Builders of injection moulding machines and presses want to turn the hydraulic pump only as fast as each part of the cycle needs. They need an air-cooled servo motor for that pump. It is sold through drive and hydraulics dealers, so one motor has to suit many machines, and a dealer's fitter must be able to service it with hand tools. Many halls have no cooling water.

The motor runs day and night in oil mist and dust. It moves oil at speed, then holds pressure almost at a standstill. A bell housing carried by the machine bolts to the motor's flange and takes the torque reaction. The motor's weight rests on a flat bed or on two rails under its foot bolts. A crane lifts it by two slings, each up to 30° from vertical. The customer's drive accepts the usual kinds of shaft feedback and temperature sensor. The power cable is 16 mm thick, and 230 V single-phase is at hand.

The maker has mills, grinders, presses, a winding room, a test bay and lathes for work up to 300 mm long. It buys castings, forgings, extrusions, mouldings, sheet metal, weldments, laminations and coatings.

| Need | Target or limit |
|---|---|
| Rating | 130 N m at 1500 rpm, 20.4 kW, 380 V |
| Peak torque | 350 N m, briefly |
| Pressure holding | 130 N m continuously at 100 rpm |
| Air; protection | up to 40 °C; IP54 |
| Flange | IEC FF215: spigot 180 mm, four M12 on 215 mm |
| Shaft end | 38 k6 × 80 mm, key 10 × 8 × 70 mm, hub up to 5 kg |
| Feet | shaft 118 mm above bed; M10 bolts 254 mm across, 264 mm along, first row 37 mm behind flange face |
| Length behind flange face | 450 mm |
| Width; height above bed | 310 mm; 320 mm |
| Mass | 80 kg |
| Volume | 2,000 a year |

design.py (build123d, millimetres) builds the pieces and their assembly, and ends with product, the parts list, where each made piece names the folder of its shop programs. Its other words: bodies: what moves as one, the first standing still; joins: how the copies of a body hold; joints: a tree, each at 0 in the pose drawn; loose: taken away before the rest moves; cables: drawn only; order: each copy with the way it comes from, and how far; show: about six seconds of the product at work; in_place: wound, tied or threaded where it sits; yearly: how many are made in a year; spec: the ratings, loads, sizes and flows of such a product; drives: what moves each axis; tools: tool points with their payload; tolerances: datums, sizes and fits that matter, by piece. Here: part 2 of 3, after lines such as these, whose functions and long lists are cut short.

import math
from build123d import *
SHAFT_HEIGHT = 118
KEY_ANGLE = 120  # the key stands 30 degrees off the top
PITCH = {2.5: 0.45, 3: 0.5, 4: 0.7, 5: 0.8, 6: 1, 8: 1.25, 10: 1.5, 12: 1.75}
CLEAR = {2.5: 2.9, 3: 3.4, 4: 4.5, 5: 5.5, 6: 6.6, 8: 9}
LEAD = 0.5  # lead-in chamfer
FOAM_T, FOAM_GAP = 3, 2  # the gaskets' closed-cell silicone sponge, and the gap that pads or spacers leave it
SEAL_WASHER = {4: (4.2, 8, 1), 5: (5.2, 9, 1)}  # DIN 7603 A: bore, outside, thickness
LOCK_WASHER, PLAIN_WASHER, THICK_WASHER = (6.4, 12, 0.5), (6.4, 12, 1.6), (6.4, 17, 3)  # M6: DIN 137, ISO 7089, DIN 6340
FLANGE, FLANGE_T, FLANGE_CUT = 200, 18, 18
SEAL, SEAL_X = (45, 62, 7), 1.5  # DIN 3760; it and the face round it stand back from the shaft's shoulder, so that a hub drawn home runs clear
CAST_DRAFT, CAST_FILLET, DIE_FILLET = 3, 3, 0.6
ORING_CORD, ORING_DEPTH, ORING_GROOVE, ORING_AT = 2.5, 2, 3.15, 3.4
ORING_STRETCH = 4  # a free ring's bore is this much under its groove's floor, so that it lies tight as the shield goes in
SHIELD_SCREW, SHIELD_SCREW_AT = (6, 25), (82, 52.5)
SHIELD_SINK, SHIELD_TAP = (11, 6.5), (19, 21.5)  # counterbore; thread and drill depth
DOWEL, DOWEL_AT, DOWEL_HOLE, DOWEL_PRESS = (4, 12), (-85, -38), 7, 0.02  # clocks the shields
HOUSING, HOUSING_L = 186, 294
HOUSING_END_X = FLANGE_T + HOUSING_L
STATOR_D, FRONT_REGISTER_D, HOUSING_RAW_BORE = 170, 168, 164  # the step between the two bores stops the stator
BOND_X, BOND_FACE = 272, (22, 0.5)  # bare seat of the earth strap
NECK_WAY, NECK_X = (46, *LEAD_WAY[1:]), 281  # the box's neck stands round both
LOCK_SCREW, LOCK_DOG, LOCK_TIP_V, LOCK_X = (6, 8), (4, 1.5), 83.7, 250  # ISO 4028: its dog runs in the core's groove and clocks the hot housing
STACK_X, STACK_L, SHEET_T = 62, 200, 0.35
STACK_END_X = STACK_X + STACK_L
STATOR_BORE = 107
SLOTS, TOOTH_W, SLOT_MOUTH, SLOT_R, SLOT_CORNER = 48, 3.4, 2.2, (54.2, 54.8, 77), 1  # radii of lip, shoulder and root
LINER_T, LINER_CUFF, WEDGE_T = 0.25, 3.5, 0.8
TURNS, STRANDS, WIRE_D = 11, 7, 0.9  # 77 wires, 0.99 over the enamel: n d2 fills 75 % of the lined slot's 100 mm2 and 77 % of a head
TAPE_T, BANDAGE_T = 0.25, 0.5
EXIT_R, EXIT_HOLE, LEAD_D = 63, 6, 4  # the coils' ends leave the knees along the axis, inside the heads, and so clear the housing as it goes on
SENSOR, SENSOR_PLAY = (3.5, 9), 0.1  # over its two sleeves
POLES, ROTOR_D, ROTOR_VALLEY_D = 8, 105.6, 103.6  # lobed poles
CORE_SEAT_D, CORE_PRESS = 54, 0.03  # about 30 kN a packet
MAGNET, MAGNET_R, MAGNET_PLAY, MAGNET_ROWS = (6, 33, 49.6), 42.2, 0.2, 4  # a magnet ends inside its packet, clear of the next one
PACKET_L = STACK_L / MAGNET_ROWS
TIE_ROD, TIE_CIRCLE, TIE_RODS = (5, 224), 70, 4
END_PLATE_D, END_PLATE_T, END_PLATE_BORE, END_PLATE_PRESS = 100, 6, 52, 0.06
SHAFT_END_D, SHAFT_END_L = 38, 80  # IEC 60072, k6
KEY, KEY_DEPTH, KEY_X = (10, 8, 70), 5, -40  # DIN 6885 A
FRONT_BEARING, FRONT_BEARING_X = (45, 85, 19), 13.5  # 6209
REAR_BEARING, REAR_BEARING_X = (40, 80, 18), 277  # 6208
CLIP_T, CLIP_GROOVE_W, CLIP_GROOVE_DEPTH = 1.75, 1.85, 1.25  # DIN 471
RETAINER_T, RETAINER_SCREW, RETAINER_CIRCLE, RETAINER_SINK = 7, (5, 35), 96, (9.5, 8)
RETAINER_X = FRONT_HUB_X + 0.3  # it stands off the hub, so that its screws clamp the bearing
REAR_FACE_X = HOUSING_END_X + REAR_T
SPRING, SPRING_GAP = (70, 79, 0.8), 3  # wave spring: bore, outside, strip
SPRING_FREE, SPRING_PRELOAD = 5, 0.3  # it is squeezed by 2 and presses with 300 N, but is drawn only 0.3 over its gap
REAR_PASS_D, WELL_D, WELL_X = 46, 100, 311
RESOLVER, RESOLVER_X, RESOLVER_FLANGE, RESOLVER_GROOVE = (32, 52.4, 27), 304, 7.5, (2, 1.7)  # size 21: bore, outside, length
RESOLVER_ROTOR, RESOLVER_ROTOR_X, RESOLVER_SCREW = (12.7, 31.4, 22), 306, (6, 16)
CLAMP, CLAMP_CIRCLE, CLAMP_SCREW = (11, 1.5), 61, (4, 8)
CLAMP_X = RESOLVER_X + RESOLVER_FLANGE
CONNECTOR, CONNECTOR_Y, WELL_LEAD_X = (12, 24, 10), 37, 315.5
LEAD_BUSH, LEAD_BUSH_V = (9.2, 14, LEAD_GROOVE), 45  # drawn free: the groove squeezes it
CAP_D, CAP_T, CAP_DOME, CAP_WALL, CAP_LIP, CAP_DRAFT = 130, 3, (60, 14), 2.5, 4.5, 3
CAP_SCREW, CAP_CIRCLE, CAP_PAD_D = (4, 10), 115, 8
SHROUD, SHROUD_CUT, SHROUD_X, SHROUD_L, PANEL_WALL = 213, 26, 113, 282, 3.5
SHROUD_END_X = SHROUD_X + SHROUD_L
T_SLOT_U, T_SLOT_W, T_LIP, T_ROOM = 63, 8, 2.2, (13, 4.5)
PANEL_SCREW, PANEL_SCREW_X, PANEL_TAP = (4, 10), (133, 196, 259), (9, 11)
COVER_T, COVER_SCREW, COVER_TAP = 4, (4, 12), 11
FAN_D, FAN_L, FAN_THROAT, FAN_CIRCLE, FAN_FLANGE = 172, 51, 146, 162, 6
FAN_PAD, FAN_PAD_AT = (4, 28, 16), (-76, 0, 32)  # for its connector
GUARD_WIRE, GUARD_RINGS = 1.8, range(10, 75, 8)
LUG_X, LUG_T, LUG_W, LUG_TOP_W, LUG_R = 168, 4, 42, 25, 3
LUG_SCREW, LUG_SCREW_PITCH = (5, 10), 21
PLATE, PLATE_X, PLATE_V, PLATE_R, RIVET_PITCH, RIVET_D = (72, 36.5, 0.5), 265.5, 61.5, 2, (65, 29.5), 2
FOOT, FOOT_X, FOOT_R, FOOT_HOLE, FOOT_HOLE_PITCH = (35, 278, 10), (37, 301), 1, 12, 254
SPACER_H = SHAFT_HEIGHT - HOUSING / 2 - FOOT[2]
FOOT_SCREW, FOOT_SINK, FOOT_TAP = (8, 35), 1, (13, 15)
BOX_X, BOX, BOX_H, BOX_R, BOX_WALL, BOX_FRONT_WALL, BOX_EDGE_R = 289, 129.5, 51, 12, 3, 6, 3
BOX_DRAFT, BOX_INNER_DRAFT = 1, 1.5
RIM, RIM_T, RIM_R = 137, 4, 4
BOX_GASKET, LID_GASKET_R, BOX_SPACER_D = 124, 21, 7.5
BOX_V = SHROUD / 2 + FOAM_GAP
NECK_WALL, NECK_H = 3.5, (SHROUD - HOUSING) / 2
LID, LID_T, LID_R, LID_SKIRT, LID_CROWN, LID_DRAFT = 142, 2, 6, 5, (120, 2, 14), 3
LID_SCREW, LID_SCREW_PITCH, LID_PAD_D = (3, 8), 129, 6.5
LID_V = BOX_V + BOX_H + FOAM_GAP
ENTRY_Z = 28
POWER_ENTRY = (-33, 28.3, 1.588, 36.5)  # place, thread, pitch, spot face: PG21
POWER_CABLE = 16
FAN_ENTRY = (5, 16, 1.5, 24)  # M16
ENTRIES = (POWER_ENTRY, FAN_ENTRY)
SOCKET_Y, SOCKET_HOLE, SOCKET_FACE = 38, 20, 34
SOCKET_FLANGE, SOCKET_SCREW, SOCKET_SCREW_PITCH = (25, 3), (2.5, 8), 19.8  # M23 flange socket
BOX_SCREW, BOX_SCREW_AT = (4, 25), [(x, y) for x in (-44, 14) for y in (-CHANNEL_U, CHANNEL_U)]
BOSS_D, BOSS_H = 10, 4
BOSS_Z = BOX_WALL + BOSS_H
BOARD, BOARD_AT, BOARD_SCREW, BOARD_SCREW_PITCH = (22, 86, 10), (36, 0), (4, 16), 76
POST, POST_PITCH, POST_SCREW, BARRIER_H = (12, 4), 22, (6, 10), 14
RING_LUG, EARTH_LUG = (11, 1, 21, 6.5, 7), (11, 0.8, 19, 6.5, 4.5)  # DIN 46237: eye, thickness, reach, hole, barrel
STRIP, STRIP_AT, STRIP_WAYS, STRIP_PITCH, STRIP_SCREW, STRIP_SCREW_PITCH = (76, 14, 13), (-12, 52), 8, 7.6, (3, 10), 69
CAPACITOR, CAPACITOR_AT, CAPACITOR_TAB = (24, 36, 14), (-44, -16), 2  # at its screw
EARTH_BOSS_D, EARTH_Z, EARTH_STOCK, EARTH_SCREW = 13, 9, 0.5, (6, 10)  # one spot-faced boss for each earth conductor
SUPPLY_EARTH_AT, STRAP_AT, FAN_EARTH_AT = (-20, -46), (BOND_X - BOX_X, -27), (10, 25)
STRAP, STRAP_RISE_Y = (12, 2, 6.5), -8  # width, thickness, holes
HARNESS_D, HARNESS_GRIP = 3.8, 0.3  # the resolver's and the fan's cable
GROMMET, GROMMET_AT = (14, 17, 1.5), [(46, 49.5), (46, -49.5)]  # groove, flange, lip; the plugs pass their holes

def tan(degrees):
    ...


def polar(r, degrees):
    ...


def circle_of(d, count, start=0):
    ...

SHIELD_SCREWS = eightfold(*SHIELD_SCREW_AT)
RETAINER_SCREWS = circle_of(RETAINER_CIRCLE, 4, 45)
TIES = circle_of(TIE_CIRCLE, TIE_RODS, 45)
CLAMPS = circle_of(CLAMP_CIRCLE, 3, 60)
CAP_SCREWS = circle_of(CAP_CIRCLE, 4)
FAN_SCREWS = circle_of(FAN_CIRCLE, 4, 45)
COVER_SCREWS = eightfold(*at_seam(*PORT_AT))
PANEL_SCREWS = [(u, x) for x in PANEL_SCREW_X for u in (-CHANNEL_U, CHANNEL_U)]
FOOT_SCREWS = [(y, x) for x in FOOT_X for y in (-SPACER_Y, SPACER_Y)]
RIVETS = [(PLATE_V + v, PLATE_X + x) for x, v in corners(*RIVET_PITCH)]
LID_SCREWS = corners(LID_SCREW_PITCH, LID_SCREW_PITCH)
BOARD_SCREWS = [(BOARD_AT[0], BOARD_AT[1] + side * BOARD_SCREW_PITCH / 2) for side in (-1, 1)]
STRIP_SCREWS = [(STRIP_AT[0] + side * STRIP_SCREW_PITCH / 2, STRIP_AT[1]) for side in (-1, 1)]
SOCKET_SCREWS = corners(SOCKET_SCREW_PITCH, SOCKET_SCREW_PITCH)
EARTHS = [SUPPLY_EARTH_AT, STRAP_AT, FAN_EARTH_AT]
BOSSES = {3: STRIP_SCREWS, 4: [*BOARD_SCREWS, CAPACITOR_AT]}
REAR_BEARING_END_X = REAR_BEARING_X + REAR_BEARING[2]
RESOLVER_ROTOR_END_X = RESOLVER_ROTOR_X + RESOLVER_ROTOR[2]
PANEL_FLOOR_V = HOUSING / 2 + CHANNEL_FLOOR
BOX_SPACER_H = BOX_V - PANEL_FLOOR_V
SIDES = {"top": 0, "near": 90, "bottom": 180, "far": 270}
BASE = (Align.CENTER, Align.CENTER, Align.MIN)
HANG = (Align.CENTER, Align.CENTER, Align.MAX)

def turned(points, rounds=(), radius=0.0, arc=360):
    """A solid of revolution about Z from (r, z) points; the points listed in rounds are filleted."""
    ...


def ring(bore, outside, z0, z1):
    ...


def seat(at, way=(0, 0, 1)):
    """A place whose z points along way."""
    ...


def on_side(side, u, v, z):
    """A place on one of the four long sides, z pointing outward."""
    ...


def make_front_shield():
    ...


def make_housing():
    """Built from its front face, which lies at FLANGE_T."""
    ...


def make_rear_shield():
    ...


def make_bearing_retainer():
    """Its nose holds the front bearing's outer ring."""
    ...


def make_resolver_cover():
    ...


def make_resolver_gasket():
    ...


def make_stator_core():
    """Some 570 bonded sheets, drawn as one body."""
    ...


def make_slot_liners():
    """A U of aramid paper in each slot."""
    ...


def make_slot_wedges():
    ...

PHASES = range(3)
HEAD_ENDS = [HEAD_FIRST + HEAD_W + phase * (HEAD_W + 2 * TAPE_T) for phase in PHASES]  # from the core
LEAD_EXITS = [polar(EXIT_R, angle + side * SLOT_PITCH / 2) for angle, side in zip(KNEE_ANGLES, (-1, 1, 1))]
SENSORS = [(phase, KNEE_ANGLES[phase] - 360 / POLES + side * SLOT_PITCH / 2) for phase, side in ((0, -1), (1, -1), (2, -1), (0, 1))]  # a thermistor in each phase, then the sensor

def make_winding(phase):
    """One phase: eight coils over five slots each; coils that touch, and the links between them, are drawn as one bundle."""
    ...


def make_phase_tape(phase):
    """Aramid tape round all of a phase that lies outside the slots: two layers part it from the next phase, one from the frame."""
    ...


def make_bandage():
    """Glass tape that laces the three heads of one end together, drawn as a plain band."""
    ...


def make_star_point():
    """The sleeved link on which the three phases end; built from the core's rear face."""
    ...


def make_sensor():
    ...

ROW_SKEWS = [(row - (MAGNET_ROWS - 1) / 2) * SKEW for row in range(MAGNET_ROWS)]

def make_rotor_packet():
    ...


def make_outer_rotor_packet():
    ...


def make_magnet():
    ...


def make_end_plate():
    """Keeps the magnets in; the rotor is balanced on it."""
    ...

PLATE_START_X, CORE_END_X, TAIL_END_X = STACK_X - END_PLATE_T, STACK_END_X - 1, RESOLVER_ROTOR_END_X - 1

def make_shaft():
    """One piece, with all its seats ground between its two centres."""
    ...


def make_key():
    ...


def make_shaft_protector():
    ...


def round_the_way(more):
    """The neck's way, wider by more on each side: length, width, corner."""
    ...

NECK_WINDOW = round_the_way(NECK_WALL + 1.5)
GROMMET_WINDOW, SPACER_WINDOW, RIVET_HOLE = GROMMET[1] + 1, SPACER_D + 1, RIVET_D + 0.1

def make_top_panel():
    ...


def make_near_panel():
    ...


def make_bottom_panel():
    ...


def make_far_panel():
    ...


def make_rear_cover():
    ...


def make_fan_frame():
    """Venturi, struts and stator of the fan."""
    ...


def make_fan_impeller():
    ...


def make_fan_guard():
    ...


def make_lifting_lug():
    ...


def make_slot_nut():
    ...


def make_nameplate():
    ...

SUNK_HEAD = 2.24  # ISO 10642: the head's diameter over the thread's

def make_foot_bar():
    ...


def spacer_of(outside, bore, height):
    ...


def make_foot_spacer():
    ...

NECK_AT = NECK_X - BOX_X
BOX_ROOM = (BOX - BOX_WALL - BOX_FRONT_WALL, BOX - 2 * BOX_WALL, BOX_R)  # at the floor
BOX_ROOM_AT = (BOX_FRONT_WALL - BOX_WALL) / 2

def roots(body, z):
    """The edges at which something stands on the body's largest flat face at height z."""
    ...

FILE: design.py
def box_casting():
    with BuildPart() as room:
        with BuildSketch(Plane.XY.offset(BOX_WALL)):
            with Locations((BOX_ROOM_AT, 0)):
                RectangleRounded(*BOX_ROOM)
        extrude(amount=BOX_H - BOX_WALL, taper=-BOX_INNER_DRAFT)
        fillet(room.edges().group_by(Axis.Z)[0], 1.5)
    with BuildPart() as box:
        with BuildSketch():
            RectangleRounded(BOX, BOX, BOX_R)
        extrude(amount=BOX_H - RIM_T, taper=-BOX_DRAFT)
        fillet(box.edges().group_by(Axis.Z)[0], BOX_EDGE_R)
        with BuildSketch(Plane.XY.offset(BOX_H)):
            RectangleRounded(RIM, RIM, RIM_R)
        extrude(amount=-RIM_T, taper=LID_DRAFT)
        fillet(roots(box, BOX_H - RIM_T), DIE_FILLET)
        with BuildSketch():  # the neck reaches through the shroud to the housing
            with Locations((NECK_AT, 0)):
                RectangleRounded(*round_the_way(NECK_WALL + LEAD))
        extrude(amount=-NECK_H, taper=BOX_INNER_DRAFT)
        fillet(roots(box, 0), DIE_FILLET)
        add(room.part, mode=Mode.SUBTRACT)
        with BuildSketch(Plane.XY.offset(-NECK_H)):
            with Locations((NECK_AT, 0)):
                RectangleRounded(*NECK_WAY)
        extrude(amount=NECK_H + BOX_WALL, taper=-LID_DRAFT, mode=Mode.SUBTRACT)
        with Locations([(x, y, BOX_WALL) for places in BOSSES.values() for x, y in places]):
            Cone(BOSS_D / 2, BOSS_D / 2 - BOSS_H * tan(5), BOSS_H, align=BASE)
        with Locations([(x, y, BOX_WALL) for x, y in EARTHS]):
            height = EARTH_Z + EARTH_STOCK - BOX_WALL
            Cone(EARTH_BOSS_D / 2, EARTH_BOSS_D / 2 - height * tan(3), height, align=BASE)
        fillet([e for e in roots(box, BOX_WALL) if e.is_closed], DIE_FILLET)
    return box.part


def make_terminal_box():
    casting = box_casting()
    with BuildPart() as box:
        add(casting)
        for size, places in [*BOSSES.items(), (CLEAR[4], BOX_SCREW_AT), (GROMMET[0], GROMMET_AT)]:
            with Locations([(x, y, BOSS_Z) for x, y in places]):
                Hole(size / 2, BOSS_Z)
        with Locations([(x, y, EARTH_Z) for x, y in EARTHS]):
            Cylinder(EARTH_BOSS_D / 2, 2 * EARTH_STOCK, align=BASE, mode=Mode.SUBTRACT)
            Hole(EARTH_SCREW[0] / 2, EARTH_Z)
        with Locations([(x, y, BOX_H) for x, y in LID_SCREWS]):
            Hole(LID_SCREW[0] / 2, RIM_T)
        for y, hole, *_, face in [*ENTRIES, (SOCKET_Y, SOCKET_HOLE, SOCKET_FACE)]:
            with Locations(seat((-BOX / 2, y, ENTRY_Z), (-1, 0, 0))):
                Hole(hole / 2, BOX_FRONT_WALL + 1)
                Cylinder(face / 2, 2, align=BASE, mode=Mode.SUBTRACT)
        with Locations([seat((-BOX / 2, SOCKET_Y + y, ENTRY_Z + z), (-1, 0, 0)) for y, z in SOCKET_SCREWS]):
            Hole(SOCKET_SCREW[0] / 2, BOX_FRONT_WALL + 1)
    return box.part


def lid_casting():
    crown, rise, round_ = LID_CROWN
    with BuildPart() as hollow:
        with BuildSketch(Plane.XY.offset(-LID_SKIRT)):
            RectangleRounded(RIM + 1.4, RIM + 1.4, RIM_R + 0.5)
        extrude(amount=LID_SKIRT, taper=LID_DRAFT + 1)
        fillet(hollow.edges().group_by(Axis.Z)[-1], DIE_FILLET)
    with BuildPart() as lid:
        with BuildSketch(Plane.XY.offset(-LID_SKIRT)):
            RectangleRounded(LID, LID, LID_R)
        extrude(amount=LID_SKIRT + LID_T, taper=LID_DRAFT)
        fillet(lid.edges().group_by(Axis.Z)[-1], 1.5)
        with BuildSketch(Plane.XY.offset(LID_T)):
            RectangleRounded(crown + 2 * rise, crown + 2 * rise, round_)
        extrude(amount=rise, taper=45)
        add(hollow.part, mode=Mode.SUBTRACT)
        with BuildSketch():
            RectangleRounded(crown + rise, crown + rise, round_ - rise / 2)
        extrude(amount=rise, taper=45, mode=Mode.SUBTRACT)
        with Locations(LID_SCREWS):  # pads that limit the gasket's squeeze
            Cone(LID_PAD_D / 2 - 0.2, LID_PAD_D / 2, FOAM_GAP, align=HANG)
    return lid.part


def make_lid():
    casting = lid_casting()
    with BuildPart() as lid:
        add(casting)
        with Locations(LID_SCREWS):
            Hole(CLEAR[3] / 2)
    return lid.part


BOX_FLARE = (BOX_H - BOX_WALL) * tan(BOX_INNER_DRAFT)  # how much wider each side of the room is at the rim


def make_lid_gasket():
    with BuildPart() as gasket:
        with BuildSketch():
            RectangleRounded(RIM - 1, RIM - 1, LID_GASKET_R)
            with Locations((BOX_ROOM_AT, 0)):
                RectangleRounded(BOX_ROOM[0] + 2 * BOX_FLARE, BOX_ROOM[1] + 2 * BOX_FLARE, BOX_ROOM[2] + BOX_FLARE, mode=Mode.SUBTRACT)
        extrude(amount=FOAM_T)
    return gasket.part


def make_box_gasket():
    with BuildPart() as gasket:
        with BuildSketch():
            RectangleRounded(BOX_GASKET + 3, BOX_GASKET, BOX_R - BOX_EDGE_R)
            with Locations((NECK_AT, 0)):
                RectangleRounded(*NECK_WINDOW, mode=Mode.SUBTRACT)
            with Locations(BOX_SCREW_AT):
                Circle((BOX_SPACER_D + LEAD) / 2, mode=Mode.SUBTRACT)
            with Locations(GROMMET_AT):
                Circle(GROMMET_WINDOW / 2, mode=Mode.SUBTRACT)
        extrude(amount=FOAM_T)
    return gasket.part


def make_box_spacer():
    """Stands in the top panel's groove, so that a box screw clamps metal all the way."""
    return spacer_of(BOX_SPACER_D, CLEAR[4], BOX_SPACER_H)


def make_neck_gasket():
    with BuildPart() as gasket:
        with BuildSketch():
            RectangleRounded(*round_the_way(NECK_WALL))
            RectangleRounded(*NECK_WAY, mode=Mode.SUBTRACT)
        extrude(amount=FOAM_T)
    return gasket.part


# ---------------------------------------------------------------- bought units


GLAND_RIDGE, GLAND_FLUTE = (2, 0.8), (0.9, 3)  # the cap nut's bare thread: pitch, depth; the flutes on its corners: width, degrees to each side of the corner


def make_gland(thread, flats, nut_flats, collar, neck, nut, dome, cable):
    """A cable gland, its thread along -z: the lengths of its hexagon, bare thread, fluted cap nut and dome follow each other along +z."""
    nut_z, top, (pitch, depth) = collar + neck, collar + neck + nut + dome, GLAND_RIDGE
    crown, corner = (nut_flats / 2 - 0.1, top), 0.56 * nut_flats
    ridges = [(thread / 2 - depth * (k % 2), collar + k * pitch / 2) for k in range(round(2 * neck / pitch) + 1)]
    body = turned([(cable / 2, -8), (thread / 2, -8), *ridges, (crown[0], nut_z), crown, (cable / 2, top)], [crown], 0.9 * dome)
    bevel = turned([(nut_flats / 2 + 0.2, nut_z + nut), (corner + 1, nut_z + nut), (corner + 1, nut_z + nut - corner - 0.8 + nut_flats / 2)])
    with BuildPart() as gland:
        add(body)
        for size, z, length in ((flats, 0, collar), (nut_flats, nut_z, nut)):
            with BuildSketch(Plane.XY.offset(z)) as hexagon:
                RegularPolygon(size / 2, 6, major_radius=False)
                fillet(hexagon.vertices(), size / 10)
                Circle(cable / 2, mode=Mode.SUBTRACT)
                for turn in (-GLAND_FLUTE[1], GLAND_FLUTE[1]) * (z > 0):
                    with PolarLocations(corner, 6, turn):
                        Circle(GLAND_FLUTE[0] / 2, mode=Mode.SUBTRACT)
            extrude(amount=length)
        add(bevel, mode=Mode.SUBTRACT)
    return gland.part


def make_power_gland():
    body = make_gland(POWER_ENTRY[1], 30, 33, 7, 6, 15, 5, POWER_CABLE)
    with BuildPart() as gland:
        add(body)
        with Locations((0, 0, 25)):
            Cylinder(POWER_CABLE / 2, 1)  # the seal's membrane keeps it shut until the cable is fitted
    return gland.part


def make_fan_gland():
    return make_gland(FAN_ENTRY[1], 19, 19, 3.5, 2, 13.5, 6, 8)


SOCKET_DEPTH = 12


def make_signal_socket():
    """M23 shell with 17 pins on a square flange, so that it is fitted ready wired, without turning."""
    body = SOCKET_HOLE / 2 - 0.1
    shell = turned([(0, -SOCKET_DEPTH), (body - LEAD, -SOCKET_DEPTH), (body, LEAD - SOCKET_DEPTH), (body, 0), (11.5, 0), (11.5, 21), (10, 21), (10, 9), (0, 9)])
    with BuildPart() as socket:
        add(shell)
        with BuildSketch():
            RectangleRounded(SOCKET_FLANGE[0], SOCKET_FLANGE[0], 2.5)
            with Locations(SOCKET_SCREWS):
                Circle(CLEAR[SOCKET_SCREW[0]] / 2, mode=Mode.SUBTRACT)
        extrude(amount=SOCKET_FLANGE[1])
        with Locations([(x, y, 9) for x, y in circle_of(14, 11) + circle_of(7, 5) + [(0, 0)]]):
            Cylinder(0.5, 7, align=BASE)
    return socket.part


POSTS = [(0, k * POST_PITCH) for k in (-1, 0, 1)]


def make_terminal_board():
    with BuildPart() as board:
        Box(*BOARD, align=BASE)
        fillet(board.edges().filter_by(Axis.Z), 4)
        with Locations([(x, y, BOARD[2]) for x, y in POSTS]):
            Cylinder(POST[0] / 2, POST[1], align=BASE)
        with Locations([(x, y, BOARD[2] + POST[1]) for x, y in POSTS]):
            Hole(POST_SCREW[0] / 2, POST_SCREW[1] + 1)
        with Locations([(0, side * POST_PITCH / 2, BOARD[2]) for side in (-1, 1)]):
            Box(BOARD[0] - 6, 2, BARRIER_H, align=BASE)
        with GridLocations(0, BOARD_SCREW_PITCH, 1, 2):
            Hole(CLEAR[4] / 2)
    return board.part


BARREL_L = 10


def make_ring_lug(eye, t, reach, hole, barrel):
    """Its insulated barrel lies along +x."""
    with BuildPart() as lug:
        with BuildSketch():
            Circle(eye / 2)
            Rectangle(reach - BARREL_L + 2, 0.7 * barrel, align=(Align.MIN, Align.CENTER))
            Circle(hole / 2, mode=Mode.SUBTRACT)
        extrude(amount=t)
        with Locations(seat((reach, 0, barrel / 2 + 0.1), (1, 0, 0))):
            Cylinder(barrel / 2, BARREL_L, align=HANG)
    return lug.part


STRIP_EAR, STRIP_ROWS, STRIP_ENTRY = 4, (-4.2, 0, 4.2), (3, 6)  # three entries from above to each way: across, deep
WAYS = [(k - (STRIP_WAYS - 1) / 2) * STRIP_PITCH for k in range(STRIP_WAYS)]


def make_terminal_strip():
    with BuildPart() as strip:
        Box(*STRIP[:2], STRIP_EAR, align=BASE)
        Box(STRIP_WAYS * STRIP_PITCH + 1, *STRIP[1:], align=BASE)
        with Locations([(x, y, STRIP[2]) for x in WAYS for y in STRIP_ROWS]):
            Hole(STRIP_ENTRY[0] / 2, STRIP_ENTRY[1])
        with GridLocations(STRIP_SCREW_PITCH, 0, 2, 1):
            Hole(CLEAR[3] / 2)
    return strip.part


CAPACITOR_GAP = 6.5  # from its screw to its case


def make_capacitor():
    """Built from its tab's hole."""
    with BuildPart() as capacitor:
        with Locations((0, CAPACITOR_GAP, -BOSS_H)):
            Box(*CAPACITOR, align=(Align.CENTER, Align.MIN, Align.MIN))
        fillet(capacitor.edges().filter_by(Axis.Y), 1.5)
        with BuildSketch():
            Circle(BOSS_D / 2)
            Rectangle(BOSS_D, CAPACITOR_GAP, align=(Align.CENTER, Align.MIN))
            Circle(CLEAR[4] / 2, mode=Mode.SUBTRACT)
        extrude(amount=CAPACITOR_TAB)
    return capacitor.part


BOND_Z = HOUSING / 2 - BOND_FACE[1] - BOX_V


def make_earth_strap():
    """Copper braid with pressed ends, from the housing up the neck to its boss in the box."""
    (width, t, hole), y, end = STRAP, STRAP_RISE_Y, STRAP_AT[1] - STRAP[0] / 2
    inside, outside = [(y, BOND_Z + t), (y - t, EARTH_Z)], [(y - t, BOND_Z), (y, EARTH_Z + t)]
    with BuildPart() as strap:
        with BuildSketch(Plane.YZ) as side:
            Polygon((width / 2, BOND_Z), (width / 2, BOND_Z + t), inside[0], outside[1], (end, EARTH_Z + t), (end, EARTH_Z), inside[1], outside[0], align=None)
            for bends, radius in ((inside, t / 2), (outside, 1.5 * t)):
                fillet([v for v in side.vertices() if any(math.dist((v.X, v.Y), p) < 1e-6 for p in bends)], radius)
        extrude(amount=width / 2, both=True)
        with Locations((0, 0), (0, STRAP_AT[1])):
            Hole(hole / 2)
    return strap.part


def make_grommet():
    """Slit, so that it goes round a finished cable, but drawn whole."""
    bore, groove, flange, lip = (HARNESS_D - HARNESS_GRIP) / 2, GROMMET[0] / 2, GROMMET[1] / 2, GROMMET[2]
    return turned([(bore, -lip), (flange - lip / 2, -lip), (flange, 0), (groove, 0), (groove, BOX_WALL), (flange, BOX_WALL), (flange, BOX_WALL + lip), (bore, BOX_WALL + lip)])


def raceway(size, play):
    """The inner ring's outside, with the groove that the balls run in."""
    land, depth, width = (0.7 * size[0] + 0.3 * size[1]) / 2 + play, (size[1] - size[0]) / 16, size[2]
    return [(land, 0.22 * width + play), (land - depth, 0.4 * width + play), (land - depth, 0.6 * width - play), (land, 0.78 * width - play)]


def make_inner_ring(size):
    r, width, race = size[0] / 2, size[2], raceway(size, 0)
    return turned([(r, 1), (r + 1, 0), (race[0][0], 0), *race, (race[0][0], width), (r + 1, width), (r, width - 1)])


def make_outer_ring(size):
    """With its balls and dust shields as one body."""
    r, land, width, race = size[1] / 2, (0.25 * size[0] + 0.75 * size[1]) / 2, size[2], raceway(size, 0.04)
    return turned([(r - 1, 0), (r, 1), (r, width - 1), (r - 1, width), (land, width), (land, width - 1), (race[0][0], width - 1), *race[::-1], (race[0][0], 1), (land, 1), (land, 0)])


def make_circlip(shaft):
    """DIN 471."""
    r = shaft / 2 - CLIP_GROOVE_DEPTH
    with BuildPart() as clip:
        with BuildSketch():
            with Locations((-0.8, 0)):
                Circle(r + 3.8)
            with Locations([(r + 2.5, y) for y in (-4.5, 4.5)]):
                Circle(3.3)
                Circle(1.25, mode=Mode.SUBTRACT)
            Circle(r, mode=Mode.SUBTRACT)
            Rectangle(shaft, 3, align=(Align.MIN, Align.CENTER), mode=Mode.SUBTRACT)
        extrude(amount=CLIP_T)
    return clip.part


def make_wave_spring():
    """Four waves, drawn a little into both seats."""
    height, steps = SPRING_GAP + SPRING_PRELOAD - SPRING[2], 48
    rims = [Edge.make_spline([Vector(*polar(d / 2, 360 * k / steps), height * (1 - math.cos(8 * math.pi * k / steps)) / 2) for k in range(steps)], periodic=True) for d in SPRING[:2]]
    with BuildPart() as spring:
        add(Solid.extrude(Face.make_surface_from_curves(*rims), (0, 0, SPRING[2])))
    return spring.part


def make_shaft_seal():
    lip, case, width = SEAL[0] / 2 - 0.2, SEAL[1] / 2 + 0.04, SEAL[2]
    return turned([(case, 0), (case, width), (case - 1.5, width), (case - 1.5, 1.5), (lip + 2.5, 1.5), (lip + 2.5, width - 1), (lip + 1, width - 1), (lip, width - 2.5), (lip + 1.2, 1.5), (lip + 1.2, 0)])


def make_oring(bore):
    """As it lies stretched on the register in that bore of the housing."""
    with BuildPart() as oring:
        Torus(bore / 2 - ORING_DEPTH + ORING_CORD / 2, ORING_CORD / 2)
    return oring.part


def make_resolver_stator():
    bore, r, length, z0 = RESOLVER[0] / 2, RESOLVER[1] / 2 - 0.015, RESOLVER[2], RESOLVER_FLANGE
    z1, groove = z0 + RESOLVER_GROOVE[0], r - RESOLVER_GROOVE[1]
    return turned([(bore, 0), (r - LEAD, 0), (r, LEAD), (r, z0), (groove, z0), (groove, z1), (r, z1), (r, length), (r - 3, length), (r - 3, length - 1.5), (bore, length - 1.5)])


def make_resolver_rotor():
    bore, r, length = RESOLVER_ROTOR[0] / 2, RESOLVER_ROTOR[1] / 2, RESOLVER_ROTOR[2]
    return turned([(bore, 0), (bore + 3, 0), (bore + 3, 1), (r, 1), (r, 8), (r - 4, 8), (r - 4, 12), (r, 12), (r, length - 2), (bore + 4, length - 2), (bore + 4, length), (bore, length)])


def make_resolver_clamp():
    """Its heel, toward +x, stands on the shield, and the screw draws its lip down on the resolver's flange."""
    with BuildPart() as clamp:
        Cylinder(CLAMP[0] / 2, CLAMP[1], align=BASE)
        with BuildSketch():
            Circle(CLAMP[0] / 2)
            split(bisect_by=Plane.YZ.offset(CLAMP[0] / 3))
        extrude(amount=WELL_X - CLAMP_X)
        Hole(CLEAR[4] / 2)
    return clamp.part


def make_connector():
    """A socket (+y) and the cable's plug (-y), mated and drawn as one body."""
    with BuildPart() as connector:
        Box(CONNECTOR[0], CONNECTOR[1] / 2, CONNECTOR[2], align=(Align.CENTER, Align.MIN, Align.MIN))
        with Locations((0, 0, 1)):
            Box(CONNECTOR[0] - 2, CONNECTOR[1] / 2, CONNECTOR[2] - 2, align=(Align.CENTER, Align.MAX, Align.MIN))
    return connector.part


def make_lead_bush():
    """A slit block that seals the resolver's cable in its groove, drawn whole."""
    with BuildPart() as bush:
        Box(*LEAD_BUSH, align=HANG)
        with Locations(seat((0, 0, WELL_LEAD_X - REAR_FACE_X), (0, 1, 0))):
            Hole((HARNESS_D - HARNESS_GRIP) / 2)
    return bush.part


# ---------------------------------------------------------------- screws, nuts, pins

CAP_HEAD = {2.5: (4.5, 2), 3: (5.5, 2.5), 4: (7, 3), 5: (8.5, 4), 6: (10, 5)}  # ISO 4762: head, key
NUT = {5: (8, 4.7)}  # ISO 4032: flats, height


def shank(d, length):
    return [(0, -length), (0.4 * d, -length), (d / 2, 0.1 * d - length)]


def with_socket(body, key, top, depth):
    with BuildPart() as screw:
        add(body)
        with BuildSketch(Plane.XY.offset(top)):
            RegularPolygon(key / 2, 6, major_radius=False)
        extrude(amount=-depth, mode=Mode.SUBTRACT)
    return screw.part


def make_cap_screw(d, length):
    head, key = CAP_HEAD[d]
    return with_socket(turned([*shank(d, length), (d / 2, 0), (head / 2, 0), (head / 2, 0.9 * d), (0.45 * head, d), (0, d)]), key, d, 0.55 * d)


def make_button_screw(d, length):
    return with_socket(turned([*shank(d, length), (d / 2, 0), (0.95 * d, 0), (0.95 * d, 0.08 * d), (0.86 * d, 0.22 * d), (0.66 * d, 0.42 * d), (0.4 * d, 0.55 * d), (0, 0.55 * d)]), 0.625 * d, 0.55 * d, 0.35 * d)


def make_sunk_screw(d, length):
    return with_socket(turned([*shank(d, length), (d / 2, (1 - SUNK_HEAD) * d / 2), (SUNK_HEAD * d / 2, 0), (0, 0)]), 0.625 * d, 0, 0.44 * d)


def make_lock_screw():
    (d, length), (dog, reach) = LOCK_SCREW, LOCK_DOG
    return with_socket(turned([(0, -length), (dog / 2, -length), (dog / 2, reach - length), (0.4 * d, reach - length), (d / 2, reach - length + 0.1 * d), (d / 2, 0), (0, 0)]), d / 2, 0, d / 2)


def make_tie_rod():
    return turned([*shank(*TIE_ROD), (TIE_ROD[0] / 2, 0), (0, 0)])


def make_nut(d):
    with BuildPart() as nut:
        with BuildSketch():
            RegularPolygon(NUT[d][0] / 2, 6, major_radius=False)
            Circle(d / 2, mode=Mode.SUBTRACT)
        extrude(amount=NUT[d][1])
    return nut.part


def make_dowel():
    with BuildPart() as dowel:
        Cylinder(DOWEL[0] / 2, DOWEL[1], align=BASE)
        chamfer(dowel.edges().filter_by(GeomType.CIRCLE), 0.4)
    return dowel.part


def make_rivet():
    r, grip = RIVET_D / 2, PANEL_WALL + PLATE[2]
    head = [(1.75 * r, 0), (1.45 * r, 0.6 * r), (0.8 * r, 1.05 * r), (0, 1.2 * r)]
    return turned([*[(x, -grip - z) for x, z in head[::-1]], (r, -grip), (r, 0), *head])


def make_washer(bore, outside, thickness):
    return ring(bore, outside, 0, thickness)


# ---------------------------------------------------------------- places

AXIS = Location(Plane(origin=(0, 0, SHAFT_HEIGHT), x_dir=(0, 1, 0), z_dir=(1, 0, 0)))
ROTOR = AXIS * Rot(0, 0, KEY_ANGLE)
FLOOR = Pos(BOX_X, 0, SHAFT_HEIGHT + BOX_V)
BACK = (0, 0, -1)
CAP_X = REAR_FACE_X + FOAM_GAP
FOAM_SINK = FOAM_T - FOAM_GAP  # a gasket is drawn free, and reaches this far into the face that it seals on
RETAINER_HEAD_X = RETAINER_SINK[1] - SEAL_WASHER[5][2]
FAN_X = SHROUD_END_X - FAN_L
POST_Z = BOSS_Z + BOARD[2] + POST[1]
LEAD_TOPS = [(-3, y) for y in (-8.5, -3.5, 1.5)]  # where each phase's lead turns toward its post
LUG_TURN = [math.degrees(math.atan2(y - BOARD_AT[1] - sy, x - BOARD_AT[0])) for (x, y), (_, sy) in zip(LEAD_TOPS, POSTS)]
SENSOR_PLACES = [AXIS * Pos(*polar(EXIT_R, angle), STACK_END_X + HEAD_ENDS[phase] - SENSOR[1]) for phase, angle in SENSORS]
EARTH_SEATS = [(*SUPPLY_EARTH_AT, EARTH_Z + PLAIN_WASHER[2]), (*STRAP_AT, EARTH_Z + STRAP[1]), (*FAN_EARTH_AT, EARTH_Z + EARTH_LUG[1]), (STRAP_AT[0], 0, BOND_Z + STRAP[1])]
FAN_PLUG_X, FAN_PLUG_OUT = FAN_X + FAN_PAD_AT[2], FAN_PAD[0] / 2 - FAN_PAD_AT[0]


def station(x):
    return AXIS * Pos(0, 0, x)


def flank(side, x, v, out):
    """A place on the near (-1) or far (1) side, x along the motor and z outward."""
    return Location(Plane(origin=(x, side * out, SHAFT_HEIGHT + v), x_dir=(-side, 0, 0), z_dir=(0, side, 0)))


def entry(y):
    return FLOOR * Location(Plane(origin=(-BOX / 2, y, ENTRY_Z), x_dir=(0, 0, 1), z_dir=(-1, 0, 0)))


def packet_place(row):
    """The two front packets are turned over about their tabs."""
    return ROTOR * Pos(0, 0, STACK_X + (row + 0.5) * PACKET_L) * Rot(180 * (ROW_SKEWS[row] < 0), 0, 0) * Pos(0, 0, -PACKET_L / 2)


if __name__ == "__main__":
    packet, outer_packet, magnet, end_plate, tie_rod = make_rotor_packet(), make_outer_rotor_packet(), make_magnet(), make_end_plate(), make_tie_rod()
    dowel, sensor, clamp, rivet, ring_lug = make_dowel(), make_sensor(), make_resolver_clamp(), make_rivet(), make_ring_lug(*RING_LUG)
    bandage, connector, grommet = make_bandage(), make_connector(), make_grommet()
    retainer_washer, box_washer, lock_washer, box_spacer = make_washer(*SEAL_WASHER[5]), make_washer(*SEAL_WASHER[4]), make_washer(*LOCK_WASHER), make_box_spacer()
    lug, slot_nut, foot_bar, spacer, tie_nut = make_lifting_lug(), make_slot_nut(), make_foot_bar(), make_foot_spacer(), make_nut(5)
    cap = {size: make_cap_screw(*size) for size in {SHIELD_SCREW, RETAINER_SCREW, CLAMP_SCREW, CAP_SCREW, PANEL_SCREW, LUG_SCREW, BOX_SCREW, LID_SCREW, BOARD_SCREW, STRIP_SCREW, EARTH_SCREW, POST_SCREW, SOCKET_SCREW}}
    cover_screw, foot_screw = make_button_screw(*COVER_SCREW), make_sunk_screw(*FOOT_SCREW)
    lug_screws = [(side, LUG_X + way * LUG_SCREW_PITCH / 2) for side in (-1, 1) for way in (-1, 1)]
    assembly = Compound(children=[
        station(FLANGE_T) * make_housing(),  # Housing-1
        AXIS * make_front_shield(),  # Front shield-1
        station(HOUSING_END_X) * make_rear_shield(),  # Rear shield-1
        station(FLANGE_T + ORING_AT) * make_oring(FRONT_REGISTER_D),  # Front O-ring-1
        station(HOUSING_END_X - ORING_AT) * make_oring(STATOR_D),  # O-ring-1
        *[AXIS * Pos(*DOWEL_AT, x - DOWEL[1] / 2) * dowel for x in (FLANGE_T, HOUSING_END_X)],  # Dowel
        *[AXIS * seat((y, z, SHIELD_SINK[1]), BACK) * cap[SHIELD_SCREW] for y, z in SHIELD_SCREWS],  # Shield screw
        *[AXIS * Pos(y, z, REAR_FACE_X) * cap[SHIELD_SCREW] for y, z in SHIELD_SCREWS],  # Shield screw
        station(STACK_X) * make_stator_core(),  # Stator core-1
        station(STACK_X) * make_slot_liners(),  # Slot liners-1
        station(STACK_X) * make_slot_wedges(),  # Slot wedges-1
        station(STACK_X) * make_winding(0),  # Winding U-1
        station(STACK_X) * make_winding(1),  # Winding V-1
        station(STACK_X) * make_winding(2),  # Winding W-1
        station(STACK_X) * make_phase_tape(0),  # Phase tape U-1
        station(STACK_X) * make_phase_tape(1),  # Phase tape V-1
        station(STACK_X) * make_phase_tape(2),  # Phase tape W-1
        *[place * bandage for place in (station(STACK_X) * Rot(180, 0, 0), station(STACK_END_X))],  # Head bandage
        station(STACK_END_X) * make_star_point(),  # Star point-1
        *[place * sensor for place in SENSOR_PLACES[:3]],  # Trip thermistor
        SENSOR_PLACES[3] * sensor,  # Temperature sensor-1

        AXIS * on_side("top", 0, LOCK_TIP_V + LOCK_SCREW[1], LOCK_X) * make_lock_screw(),  # Lock screw-1
        ROTOR * make_shaft(),  # Shaft-1
        ROTOR * Pos(SHAFT_END_D / 2 - KEY_DEPTH, 0, KEY_X) * make_key(),  # Key-1
        ROTOR * Pos(0, 0, -SHAFT_END_L) * make_shaft_protector(),  # Shaft protector-1
        *[packet_place(row) * outer_packet for row in (0, 3)],  # Outer rotor packet
        *[packet_place(row) * packet for row in (1, 2)],  # Rotor packet
        *[ROTOR * Rot(0, 0, 360 * k / POLES + skew) * Pos(MAGNET_R, 0, STACK_X + row * PACKET_L) * magnet for row, skew in enumerate(ROW_SKEWS) for k in range(POLES)],  # Magnet
        ROTOR * Pos(0, 0, PLATE_START_X) * end_plate,  # End plate-1
        ROTOR * Pos(0, 0, STACK_END_X + END_PLATE_T) * Rot(180, 0, 0) * end_plate,  # End plate-2
        *[ROTOR * Pos(y, z, STACK_X + (STACK_L + TIE_ROD[1]) / 2) * tie_rod for y, z in TIES],  # Tie rod
        *[ROTOR * Pos(y, z, x) * tie_nut for x in (PLATE_START_X - NUT[5][1], STACK_END_X + END_PLATE_T) for y, z in TIES],  # Tie nut
        ROTOR * Pos(0, 0, FRONT_BEARING_X) * make_inner_ring(FRONT_BEARING),  # Front bearing inner ring-1
        station(FRONT_BEARING_X) * make_outer_ring(FRONT_BEARING),  # Front bearing outer ring-1
        ROTOR * Pos(0, 0, REAR_BEARING_X) * make_inner_ring(REAR_BEARING),  # Rear bearing inner ring-1
        station(REAR_BEARING_X) * make_outer_ring(REAR_BEARING),  # Rear bearing outer ring-1
        ROTOR * Pos(0, 0, FRONT_BEARING_X - CLIP_T) * make_circlip(FRONT_BEARING[0]),  # Front circlip-1
        ROTOR * Pos(0, 0, REAR_BEARING_END_X) * make_circlip(REAR_BEARING[0]),  # Rear circlip-1
        station(RETAINER_X) * make_bearing_retainer(),  # Bearing retainer-1
        *[AXIS * Pos(y, z, RETAINER_HEAD_X) * retainer_washer for y, z in RETAINER_SCREWS],  # Retainer washer
        *[AXIS * seat((y, z, RETAINER_HEAD_X), BACK) * cap[RETAINER_SCREW] for y, z in RETAINER_SCREWS],  # Retainer screw
        station(REAR_BEARING_END_X - SPRING_PRELOAD / 2) * make_wave_spring(),  # Wave spring-1
        station(SEAL_X) * make_shaft_seal(),  # Shaft seal-1
        station(RESOLVER_X) * make_resolver_stator(),  # Resolver stator-1
        ROTOR * Pos(0, 0, RESOLVER_ROTOR_X) * make_resolver_rotor(),  # Resolver rotor-1
        ROTOR * Pos(0, 0, RESOLVER_ROTOR_END_X) * make_washer(*THICK_WASHER),  # Resolver washer-1
        ROTOR * Pos(0, 0, RESOLVER_ROTOR_END_X + THICK_WASHER[2]) * make_button_screw(*RESOLVER_SCREW),  # Resolver screw-1
        *[AXIS * Pos(y, z, CLAMP_X) * Rot(0, 0, math.degrees(math.atan2(z, y))) * clamp for y, z in CLAMPS],  # Resolver clamp
        *[AXIS * Pos(y, z, CLAMP_X + CLAMP[1]) * cap[CLAMP_SCREW] for y, z in CLAMPS],  # Clamp screw
        AXIS * Pos(CONNECTOR_Y, LEAD_BUSH_V, REAR_FACE_X) * make_lead_bush(),  # Lead bush-1
        AXIS * Pos(CONNECTOR_Y, 0, WELL_X) * Rot(0, 0, 180) * connector,  # Resolver connector-1
        station(REAR_FACE_X - FOAM_SINK) * make_resolver_gasket(),  # Resolver gasket-1
        station(CAP_X) * make_resolver_cover(),  # Resolver cover-1
        *[AXIS * Pos(y, z, CAP_X + CAP_T) * cap[CAP_SCREW] for y, z in CAP_SCREWS],  # Resolver cover screw
        station(SHROUD_X) * make_top_panel(),  # Top panel-1
        station(SHROUD_X) * Rot(0, 0, SIDES["near"]) * make_near_panel(),  # Near panel-1
        station(SHROUD_X) * Rot(0, 0, SIDES["bottom"]) * make_bottom_panel(),  # Bottom panel-1
        station(SHROUD_X) * Rot(0, 0, SIDES["far"]) * make_far_panel(),  # Far panel-1
        *[AXIS * on_side(side, u, PANEL_FLOOR_V, x) * cap[PANEL_SCREW] for side in SIDES for u, x in PANEL_SCREWS],  # Panel screw
        station(SHROUD_END_X) * make_rear_cover(),  # Rear cover-1
        *[AXIS * Pos(y, z, SHROUD_END_X + COVER_T) * cover_screw for y, z in COVER_SCREWS],  # Cover screw
        station(FAN_X) * make_fan_frame(),  # Fan frame-1
        station(FAN_X) * make_fan_impeller(),  # Fan impeller-1
        flank(-1, FAN_PLUG_X, 0, FAN_PLUG_OUT) * connector,  # Fan connector-1
        station(SHROUD_END_X + COVER_T) * make_fan_guard(),  # Fan guard-1
        *[AXIS * Pos(y, z, SHROUD_END_X + COVER_T + GUARD_WIRE) * cover_screw for y, z in FAN_SCREWS],  # Fan screw
        *[flank(side, LUG_X, T_SLOT_U, SHROUD / 2) * lug for side in (-1, 1)],  # Lifting lug
        *[flank(side, x, T_SLOT_U, SHROUD / 2 - T_LIP) * slot_nut for side, x in lug_screws],  # Slot nut
        *[flank(side, x, T_SLOT_U, SHROUD / 2 + LUG_T) * cap[LUG_SCREW] for side, x in lug_screws],  # Lug screw
        flank(-1, PLATE_X, PLATE_V, SHROUD / 2) * make_nameplate(),  # Nameplate-1
        *[flank(-1, x, v, SHROUD / 2 + PLATE[2]) * rivet for v, x in RIVETS],  # Rivet
        *[Pos(x, 0, 0) * foot_bar for x in FOOT_X],  # Foot bar
        *[seat((x, y, FOOT[2] + SPACER_H), BACK) * spacer for y, x in FOOT_SCREWS],  # Foot spacer
        *[seat((x, y, FOOT_SINK), BACK) * foot_screw for y, x in FOOT_SCREWS],  # Foot screw
        Pos(NECK_X, 0, SHAFT_HEIGHT + HOUSING / 2 - FOAM_SINK) * make_neck_gasket(),  # Neck gasket-1
        Pos(BOX_X, 0, SHAFT_HEIGHT + SHROUD / 2 - FOAM_SINK) * make_box_gasket(),  # Box gasket-1
        FLOOR * make_terminal_box(),  # Terminal box-1
        *[FLOOR * seat((x, y, 0), BACK) * box_spacer for x, y in BOX_SCREW_AT],  # Box spacer
        *[FLOOR * Pos(x, y, BOX_WALL) * box_washer for x, y in BOX_SCREW_AT],  # Box washer
        *[FLOOR * Pos(x, y, BOX_WALL + SEAL_WASHER[4][2]) * cap[BOX_SCREW] for x, y in BOX_SCREW_AT],  # Box screw
        entry(POWER_ENTRY[0]) * make_power_gland(),  # Power gland-1
        entry(FAN_ENTRY[0]) * make_fan_gland(),  # Fan gland-1
        entry(SOCKET_Y) * make_signal_socket(),  # Signal socket-1
        *[entry(SOCKET_Y) * Pos(x, y, SOCKET_FLANGE[1]) * cap[SOCKET_SCREW] for x, y in SOCKET_SCREWS],  # Socket screw
        *[FLOOR * Pos(x, y) * grommet for x, y in GROMMET_AT],  # Grommet
        FLOOR * Pos(*BOARD_AT, BOSS_Z) * make_terminal_board(),  # Terminal board-1
        *[FLOOR * Pos(x, y, BOSS_Z + BOARD[2]) * cap[BOARD_SCREW] for x, y in BOARD_SCREWS],  # Board screw
        *[FLOOR * Pos(*BOARD_AT) * Pos(x, y, POST_Z) * Rot(0, 0, turn) * ring_lug for (x, y), turn in zip(POSTS, LUG_TURN)],  # Ring lug
        *[FLOOR * Pos(*BOARD_AT) * Pos(x, y, POST_Z + RING_LUG[1]) * lock_washer for x, y in POSTS],  # Terminal washer
        *[FLOOR * Pos(*BOARD_AT) * Pos(x, y, POST_Z + RING_LUG[1] + LOCK_WASHER[2]) * cap[POST_SCREW] for x, y in POSTS],  # Terminal screw
        FLOOR * Pos(*SUPPLY_EARTH_AT, EARTH_Z) * make_washer(*PLAIN_WASHER),  # Supply earth washer-1
        FLOOR * Pos(STRAP_AT[0], 0) * make_earth_strap(),  # Earth strap-1
        FLOOR * Pos(*FAN_EARTH_AT, EARTH_Z) * Rot(0, 0, 180) * make_ring_lug(*EARTH_LUG),  # Earth lug-1
        *[FLOOR * Pos(x, y, z) * lock_washer for x, y, z in EARTH_SEATS],  # Earth washer
        *[FLOOR * Pos(x, y, z + LOCK_WASHER[2]) * cap[EARTH_SCREW] for x, y, z in EARTH_SEATS],  # Earth screw
        FLOOR * Pos(*STRIP_AT, BOSS_Z) * make_terminal_strip(),  # Terminal strip-1
        *[FLOOR * Pos(x, y, BOSS_Z + STRIP_EAR) * cap[STRIP_SCREW] for x, y in STRIP_SCREWS],  # Strip screw
        FLOOR * Pos(*CAPACITOR_AT, BOSS_Z) * make_capacitor(),  # Capacitor-1
        FLOOR * Pos(*CAPACITOR_AT, BOSS_Z + CAPACITOR_TAB) * cap[CLAMP_SCREW],  # Capacitor screw-1
        FLOOR * Pos(0, 0, BOX_H - FOAM_SINK) * make_lid_gasket(),  # Lid gasket-1
        Pos(BOX_X, 0, SHAFT_HEIGHT + LID_V) * make_lid(),  # Lid-1
        *[Pos(BOX_X + x, y, SHAFT_HEIGHT + LID_V + LID_T) * cap[LID_SCREW] for x, y in LID_SCREWS],  # Lid screw
    ])


# ---------------------------------------------------------------- product


def copies(name, count, first=1):
    return [f"{name}-{k}" for k in range(first, first + count)]


def made(folder, material, finish, **more):
    return {"folder": folder, "material": material, "finish": finish, **more}


def unit(name, material, finish, grams, **more):
    return {"bought": name, "material": material, "finish": finish, "grams": grams, **more}


def screw(standard, size, finish="blackened steel"):
    return {"bought": f"{standard} M{size[0]}x{size[1]}", "finish": finish}


def thread(male, d, pitch, start, end):
    return {"male": male, "d": d, "pitch": pitch, "from": list(start), "to": list(end)}


def put(names, way, travel):
    return {"put": [names] if isinstance(names, str) else names, "from": way, "travel": travel}


def cable(d, finish, *way):
    """A cable along straights whose corners are bent to a little over three diameters."""
    points = [Vector(p) for p in way]
    through = [(points[0], (points[1] - points[0]).normalized())]
    for a, b, c in zip(points, points[1:], points[2:]):
        come, go = (b - a).normalized(), (c - b).normalized()
        radius, half = 3.2 * d, come.get_angle(go) / 2
        reach, bulge = radius * tan(half), radius * (1 / math.cos(math.radians(half)) - 1)
        through += [(b - come * reach, come), (b + (go - come).normalized() * bulge, (come + go).normalized()), (b + go * reach, go)]
    through.append((points[-1], (points[-1] - points[-2]).normalized()))
    return {"d": d, "finish": finish, "through": [["frame", [round(v, 2) for v in p], [round(v, 3) for v in t]] for p, t in through]}


def in_box(x, y, z):
    return BOX_X + x, y, SHAFT_HEIGHT + BOX_V + z


def in_frame(x, y, v):
    return x, y, SHAFT_HEIGHT + v


def behind_heads(r, angle):
    return in_frame(RISE_X, *polar(r, angle))


def phase_lead(phase, finish):
    """A phase's own wires in a glass sleeve: out of its knee, up behind the last head, and through the neck to its ring lug."""
    (y0, v0), (x, y), z, (dx, dy) = LEAD_EXITS[phase], LEAD_TOPS[phase], POST_Z + RING_LUG[4] / 2, polar(RING_LUG[2], LUG_TURN[phase])
    slant = 2.5 * (phase == PHASES[-1])  # the last knee ends too near the bend for a square exit
    return cable(LEAD_D, finish, in_frame(STACK_END_X + HEAD_ENDS[phase], y0, v0), in_frame(RISE_X, y0 - slant, v0 + 2 * slant), in_frame(RISE_X, y, STATOR_D / 2 - 1), in_box(x, y, z),
                 in_box(BOARD_AT[0] + dx, BOARD_AT[1] + POSTS[phase][1] + dy, z))


def sensor_exit(k, side):
    """One of a sensor's two wires, from its tip to behind the last head."""
    phase, angle = SENSORS[k]
    return [in_frame(x, *polar(EXIT_R, angle + side / 2)) for x in (STACK_END_X + HEAD_ENDS[phase], RISE_X)]


def way_x(way):
    return STRIP_AT[0] + WAYS[way]


def into_strip(way, row, z):
    """From height z down into one entry of the terminal strip."""
    return [in_box(way_x(way), STRIP_AT[1] + STRIP_ROWS[row], height) for height in (z, BOSS_Z + STRIP[2] - STRIP_ENTRY[1])]


def sensor_lead(k, finish):
    """One of the four sensor wires, from the end of their sleeve over the strip's front."""
    (x, y, low), front, high = SLEEVE_END, STRIP_AT[1] - 11, BOSS_Z + STRIP[2] + 6
    return cable(1, finish, in_box(x + 0.7 * (k - 1.5), y, low), in_box(way_x(k), front, low), in_box(way_x(k), front, high), *into_strip(k, 0, high))


def socket_lead(k, finish):
    """Its way on, from the strip to the signal socket."""
    y, z = SOCKET_Y + 1.5 * (1.5 - k), ENTRY_Z + 4
    return cable(1, finish, in_box(SOCKET_BACK, y, z), in_box(way_x(k), y, z), *into_strip(k, 1, z))


def fan_core(k, finish):
    """One of the fan cable's four cores, from the end of its sheath."""
    z = MAINS_Z + 1.2 - 0.8 * k
    return cable(1.2, finish, in_box(SHEATH_END_X, STRIP_AT[1], z), *into_strip(EARTH_WAY + k, 1, z))


def capacitor_lead(k):
    x, y = CAPACITOR_AT[0] + 7 * (k - 0.5), CAPACITOR_AT[1] + CAPACITOR[1]
    return cable(1.5, "black plastic", in_box(x, y, BOX_WALL + CAPACITOR[2]), in_box(x, y, MAINS_Z), *into_strip(EARTH_WAY + 2 + k, 0, MAINS_Z))


# The cables' ways
RISE_X, SLEEVE_MOUTH, SLEEVE_Y, SLEEVE_END = 299.5, (74, 68), 8.5, (-27, 28, 9)
SOCKET_BACK, SIGNAL_Y, SIGNAL_Z, MAINS_Z, SHEATH_END_X, EARTH_WAY = SOCKET_DEPTH - BOX / 2, 36.5, 26, 43, 26, 4  # the 230 V wires run high in the box, the signals low
(DUCT_X, DUCT_Y), FAN_LEAD_Y, FAN_LOOP_V = (BOX_X + GROMMET_AT[0][0], GROMMET_AT[0][1]), -FAN_PLUG_OUT - CONNECTOR[2] / 2, -40  # the loop lets the fan be drawn out and unplugged
EARTH_LEAD_Z, EARTH_LEAD_X = EARTH_Z + EARTH_LUG[4] / 2, FAN_EARTH_AT[0] - EARTH_LUG[2]
EARTH_COLOUR, SENSOR_COLOURS = "#b8c820 plastic", ["blue plastic", "blue plastic", "red plastic", "white plastic"]
BLACK, FRONT, REAR, UP, DOWN, NEAR, FAR = "#0b0b0c paint", [-1, 0, 0], [1, 0, 0], [0, 0, 1], [0, 0, -1], [0, -1, 0], [0, 1, 0]
OUTWARD = {"top": UP, "near": NEAR, "bottom": DOWN, "far": FAR}
PACKETS = ["Outer rotor packet-1", "Rotor packet-1", "Rotor packet-2", "Outer rotor packet-2"]
WINDINGS, TAPES = [[f"{name} {phase}-1" for phase in "UVW"] for name in ("Winding", "Phase tape")]
SENSOR_TIPS = [*copies("Trip thermistor", 3), "Temperature sensor-1"]
MAGNETS = copies("Magnet", POLES * MAGNET_ROWS)
WINDING = f"enamelled copper wire {WIRE_D} mm class H, {STRANDS} strands, {POLES * TURNS} turns, 380 V 38 A"
PACKET = f"bonded rotor stack {ROTOR_D} x {CORE_SEAT_D} x {PACKET_L:g}, {POLES} pockets, sheets of {SHEET_T}"
SLEEVED = "tip and wires in two sleeves, reinforced insulation tested at 4 kV"
FAN = "axial fan 172 x 51, 230 V 53 W, capacitor motor with thermal cut-out"
GREASED = "polyurea grease for 160 C"
SIZE_21 = "brushless resolver size 21, two poles, 7 V 10 kHz"

product = {
    "name": "Pump servo motor, 130 N m at 1500 rpm",
    "yearly": 2000,
    "pieces": {
        "Housing": made("housing", "aluminium 6063-T6", BLACK),
        "Front shield": made("front_shield", "ductile iron", BLACK),
        "Rear shield": made("rear_shield", "ductile iron", BLACK),
        "End plate": made("end_plate", "stainless steel 304", "stainless steel"),
        "Shaft": made("shaft", "alloy steel 42CrMo4", "steel"),
        "Shaft protector": made("shaft_protector", "TPE", "#ee3a48 plastic"),
        "Bearing retainer": made("bearing_retainer", "mild steel S235", "blackened steel"),
        "Resolver cover": made("resolver_cover", "aluminium A380", "aluminium"),
        "Resolver gasket": made("resolver_gasket", "foam", "#c8503c rubber"),
        "Top panel": made("top_panel", "aluminium 6063-T6", BLACK),
        "Near panel": made("near_panel", "aluminium 6063-T6", BLACK),
        "Bottom panel": made("bottom_panel", "aluminium 6063-T6", BLACK),
        "Far panel": made("far_panel", "aluminium 6063-T6", BLACK),
        "Rear cover": made("rear_cover", "mild steel S235", "#8cc8f0 paint"),
        "Lifting lug": made("lifting_lug", "mild steel S235", "white paint"),
        "Nameplate": made("nameplate", "aluminium 5052-H32", "#7a7f9a paint"),
        "Foot bar": made("foot_bar", "mild steel S235", BLACK),
        "Foot spacer": made("foot_spacer", "free-cutting steel 11SMnPb30", BLACK),
        "Terminal box": made("terminal_box", "aluminium A380", BLACK),
        "Lid": made("lid", "aluminium A380", BLACK),
        "Lid gasket": made("lid_gasket", "foam", "black rubber"),
        "Box gasket": made("box_gasket", "foam", "black rubber"),
        "Neck gasket": made("neck_gasket", "foam", "black rubber"),
        "Box spacer": made("box_spacer", "aluminium 6061-T6", "aluminium"),
        # The stacks are no catalogue parts: a stamping house makes them to this drawing
        "Stator core": unit(f"bonded stator stack {STATOR_D} x {STATOR_BORE} x {STACK_L}, {SLOTS} slots, sheets of {SHEET_T}", "electrical steel M270-35A", "steel", 11980),
        "Rotor packet": unit(f"{PACKET}, poles {ROW_SKEWS[-2]:.2f} degrees off the tab", "electrical steel M270-35A", "steel", 1725),
        "Outer rotor packet": unit(f"{PACKET}, poles {ROW_SKEWS[-1]:.2f} degrees off the tab", "electrical steel M270-35A", "steel", 1725),
        # Only the wire, paper, tape and laminate are bought: the maker winds and tapes the coils and cuts the liners and wedges
        **{f"Winding {phase}": unit(f"{WINDING}, phase {phase}", "copper", "copper", 2430) for phase in "UVW"},
        **{f"Phase tape {phase}": unit(f"aramid tape {TAPE_T}, class H, round the heads of phase {phase}", "aramid paper", "#e8dcb0 plastic", 14) for phase in "UVW"},
        "Head bandage": unit("woven glass lacing tape, class H", "glass fibre", "#f0ead8 plastic", 12),
        "Slot liners": unit(f"{SLOTS} slot liners, aramid paper {LINER_T}", "aramid paper", "#e8dcb0 plastic", 110),
        "Slot wedges": unit(f"{SLOTS} slot wedges, glass laminate {WEDGE_T}", "glass laminate", "#b8b070 plastic", 50),
        "Star point": unit("copper connecting link 6 mm2 in a silicone-glass sleeve", "copper", "#e8dcb0 plastic", 5),
        "Trip thermistor": unit(f"bead of a triple PTC thermistor 150 C, DIN 44082, {SLEEVED}", "ceramic", "blue plastic", 0.3),
        "Temperature sensor": unit(f"temperature sensor KTY84-130, {SLEEVED}", "ceramic", "white plastic", 0.3),
        "Magnet": unit(f"NdFeB block magnet N45UH {MAGNET[2]} x {MAGNET[1]} x {MAGNET[0]}", "NdFeB", "nickel", 74),
        "Key": unit("parallel key DIN 6885 A 10 x 8 x 70", "steel C45", "steel", 42),
        "Front bearing inner ring": unit(f"ball bearing 6209-2Z C3, 45 x 85 x 19, {GREASED}", "bearing steel 100Cr6", "steel", 125),
        "Front bearing outer ring": unit(f"ball bearing 6209-2Z C3, 45 x 85 x 19, {GREASED}", "bearing steel 100Cr6", "steel", 295),
        "Rear bearing inner ring": unit(f"ball bearing 6208-2Z C3, 40 x 80 x 18, {GREASED}", "bearing steel 100Cr6", "steel", 110),
        "Rear bearing outer ring": unit(f"ball bearing 6208-2Z C3, 40 x 80 x 18, {GREASED}", "bearing steel 100Cr6", "steel", 260),
        "Front circlip": unit("circlip DIN 471 45 x 1.75", "spring steel", "blackened steel", 8, flexible=True),
        "Rear circlip": unit("circlip DIN 471 40 x 1.75", "spring steel", "blackened steel", 6, flexible=True),
        "Wave spring": unit(f"wave spring washer 70 x 79 x 0.8 for a 6208, {SPRING_FREE} high when free", "spring steel", "blackened steel", 7, flexible=True),
        "Shaft seal": unit("radial shaft seal DIN 3760 A 45 x 62 x 7", "rubber FKM", "#5a3a2a rubber", 18),
        **{name: {"bought": f"ORING {bore - 2 * ORING_DEPTH - ORING_STRETCH}x{ORING_CORD}", "material": "rubber FKM"} for name, bore in (("Front O-ring", FRONT_REGISTER_D), ("O-ring", STATOR_D))},
        "Resolver stator": unit(SIZE_21, "steel", "steel", 210),
        "Resolver rotor": unit(SIZE_21, "steel", "#2f4a34 paint", 70),
        "Resolver clamp": unit("synchro clamp 11 x 4.5 x 1.5 with heel", "stainless steel 304", "stainless steel", 1),
        "Resolver connector": unit("keyed and latching plug and socket, 6 pins, on an adhesive mount", "PBT-GF30", "black plastic", 3),
        "Fan connector": unit("keyed and latching plug and socket, 4 pins, 250 V 5 A, on an adhesive mount", "PBT-GF30 V0", "white plastic", 3),
        "Lead bush": unit("slit cable seal 9.2 x 14 x 8", "silicone", "black rubber", 1),
        "Fan frame": unit(FAN, "aluminium", "black paint", 780, threads=[thread(False, 4, PITCH[4], (x, y, FAN_L), (x, y, FAN_L - FAN_FLANGE)) for x, y in FAN_SCREWS]),
        "Fan impeller": unit(FAN, "steel", "black paint", 320),
        "Fan guard": unit("wire finger guard for a 172 fan", "steel", "chrome", 60),
        "Capacitor": unit("run capacitor CBB61 2 uF 450 V", "PBT", "black plastic", 22),
        "Power gland": unit("cable gland PG21 with membrane", "PA6", "black plastic", 26, threads=[thread(True, *POWER_ENTRY[1:3], (0, 0, 0), (0, 0, -8))]),
        "Fan gland": {"bought": "GLAND M16", "finish": "black plastic"},
        "Signal socket": unit("M23 signal socket, 17 pins, keyed, 25 square flange with seal", "brass", "nickel", 45),
        "Grommet": unit("slit grommet 3.5 x 14 x 3", "rubber EPDM", "black rubber", 1.5),
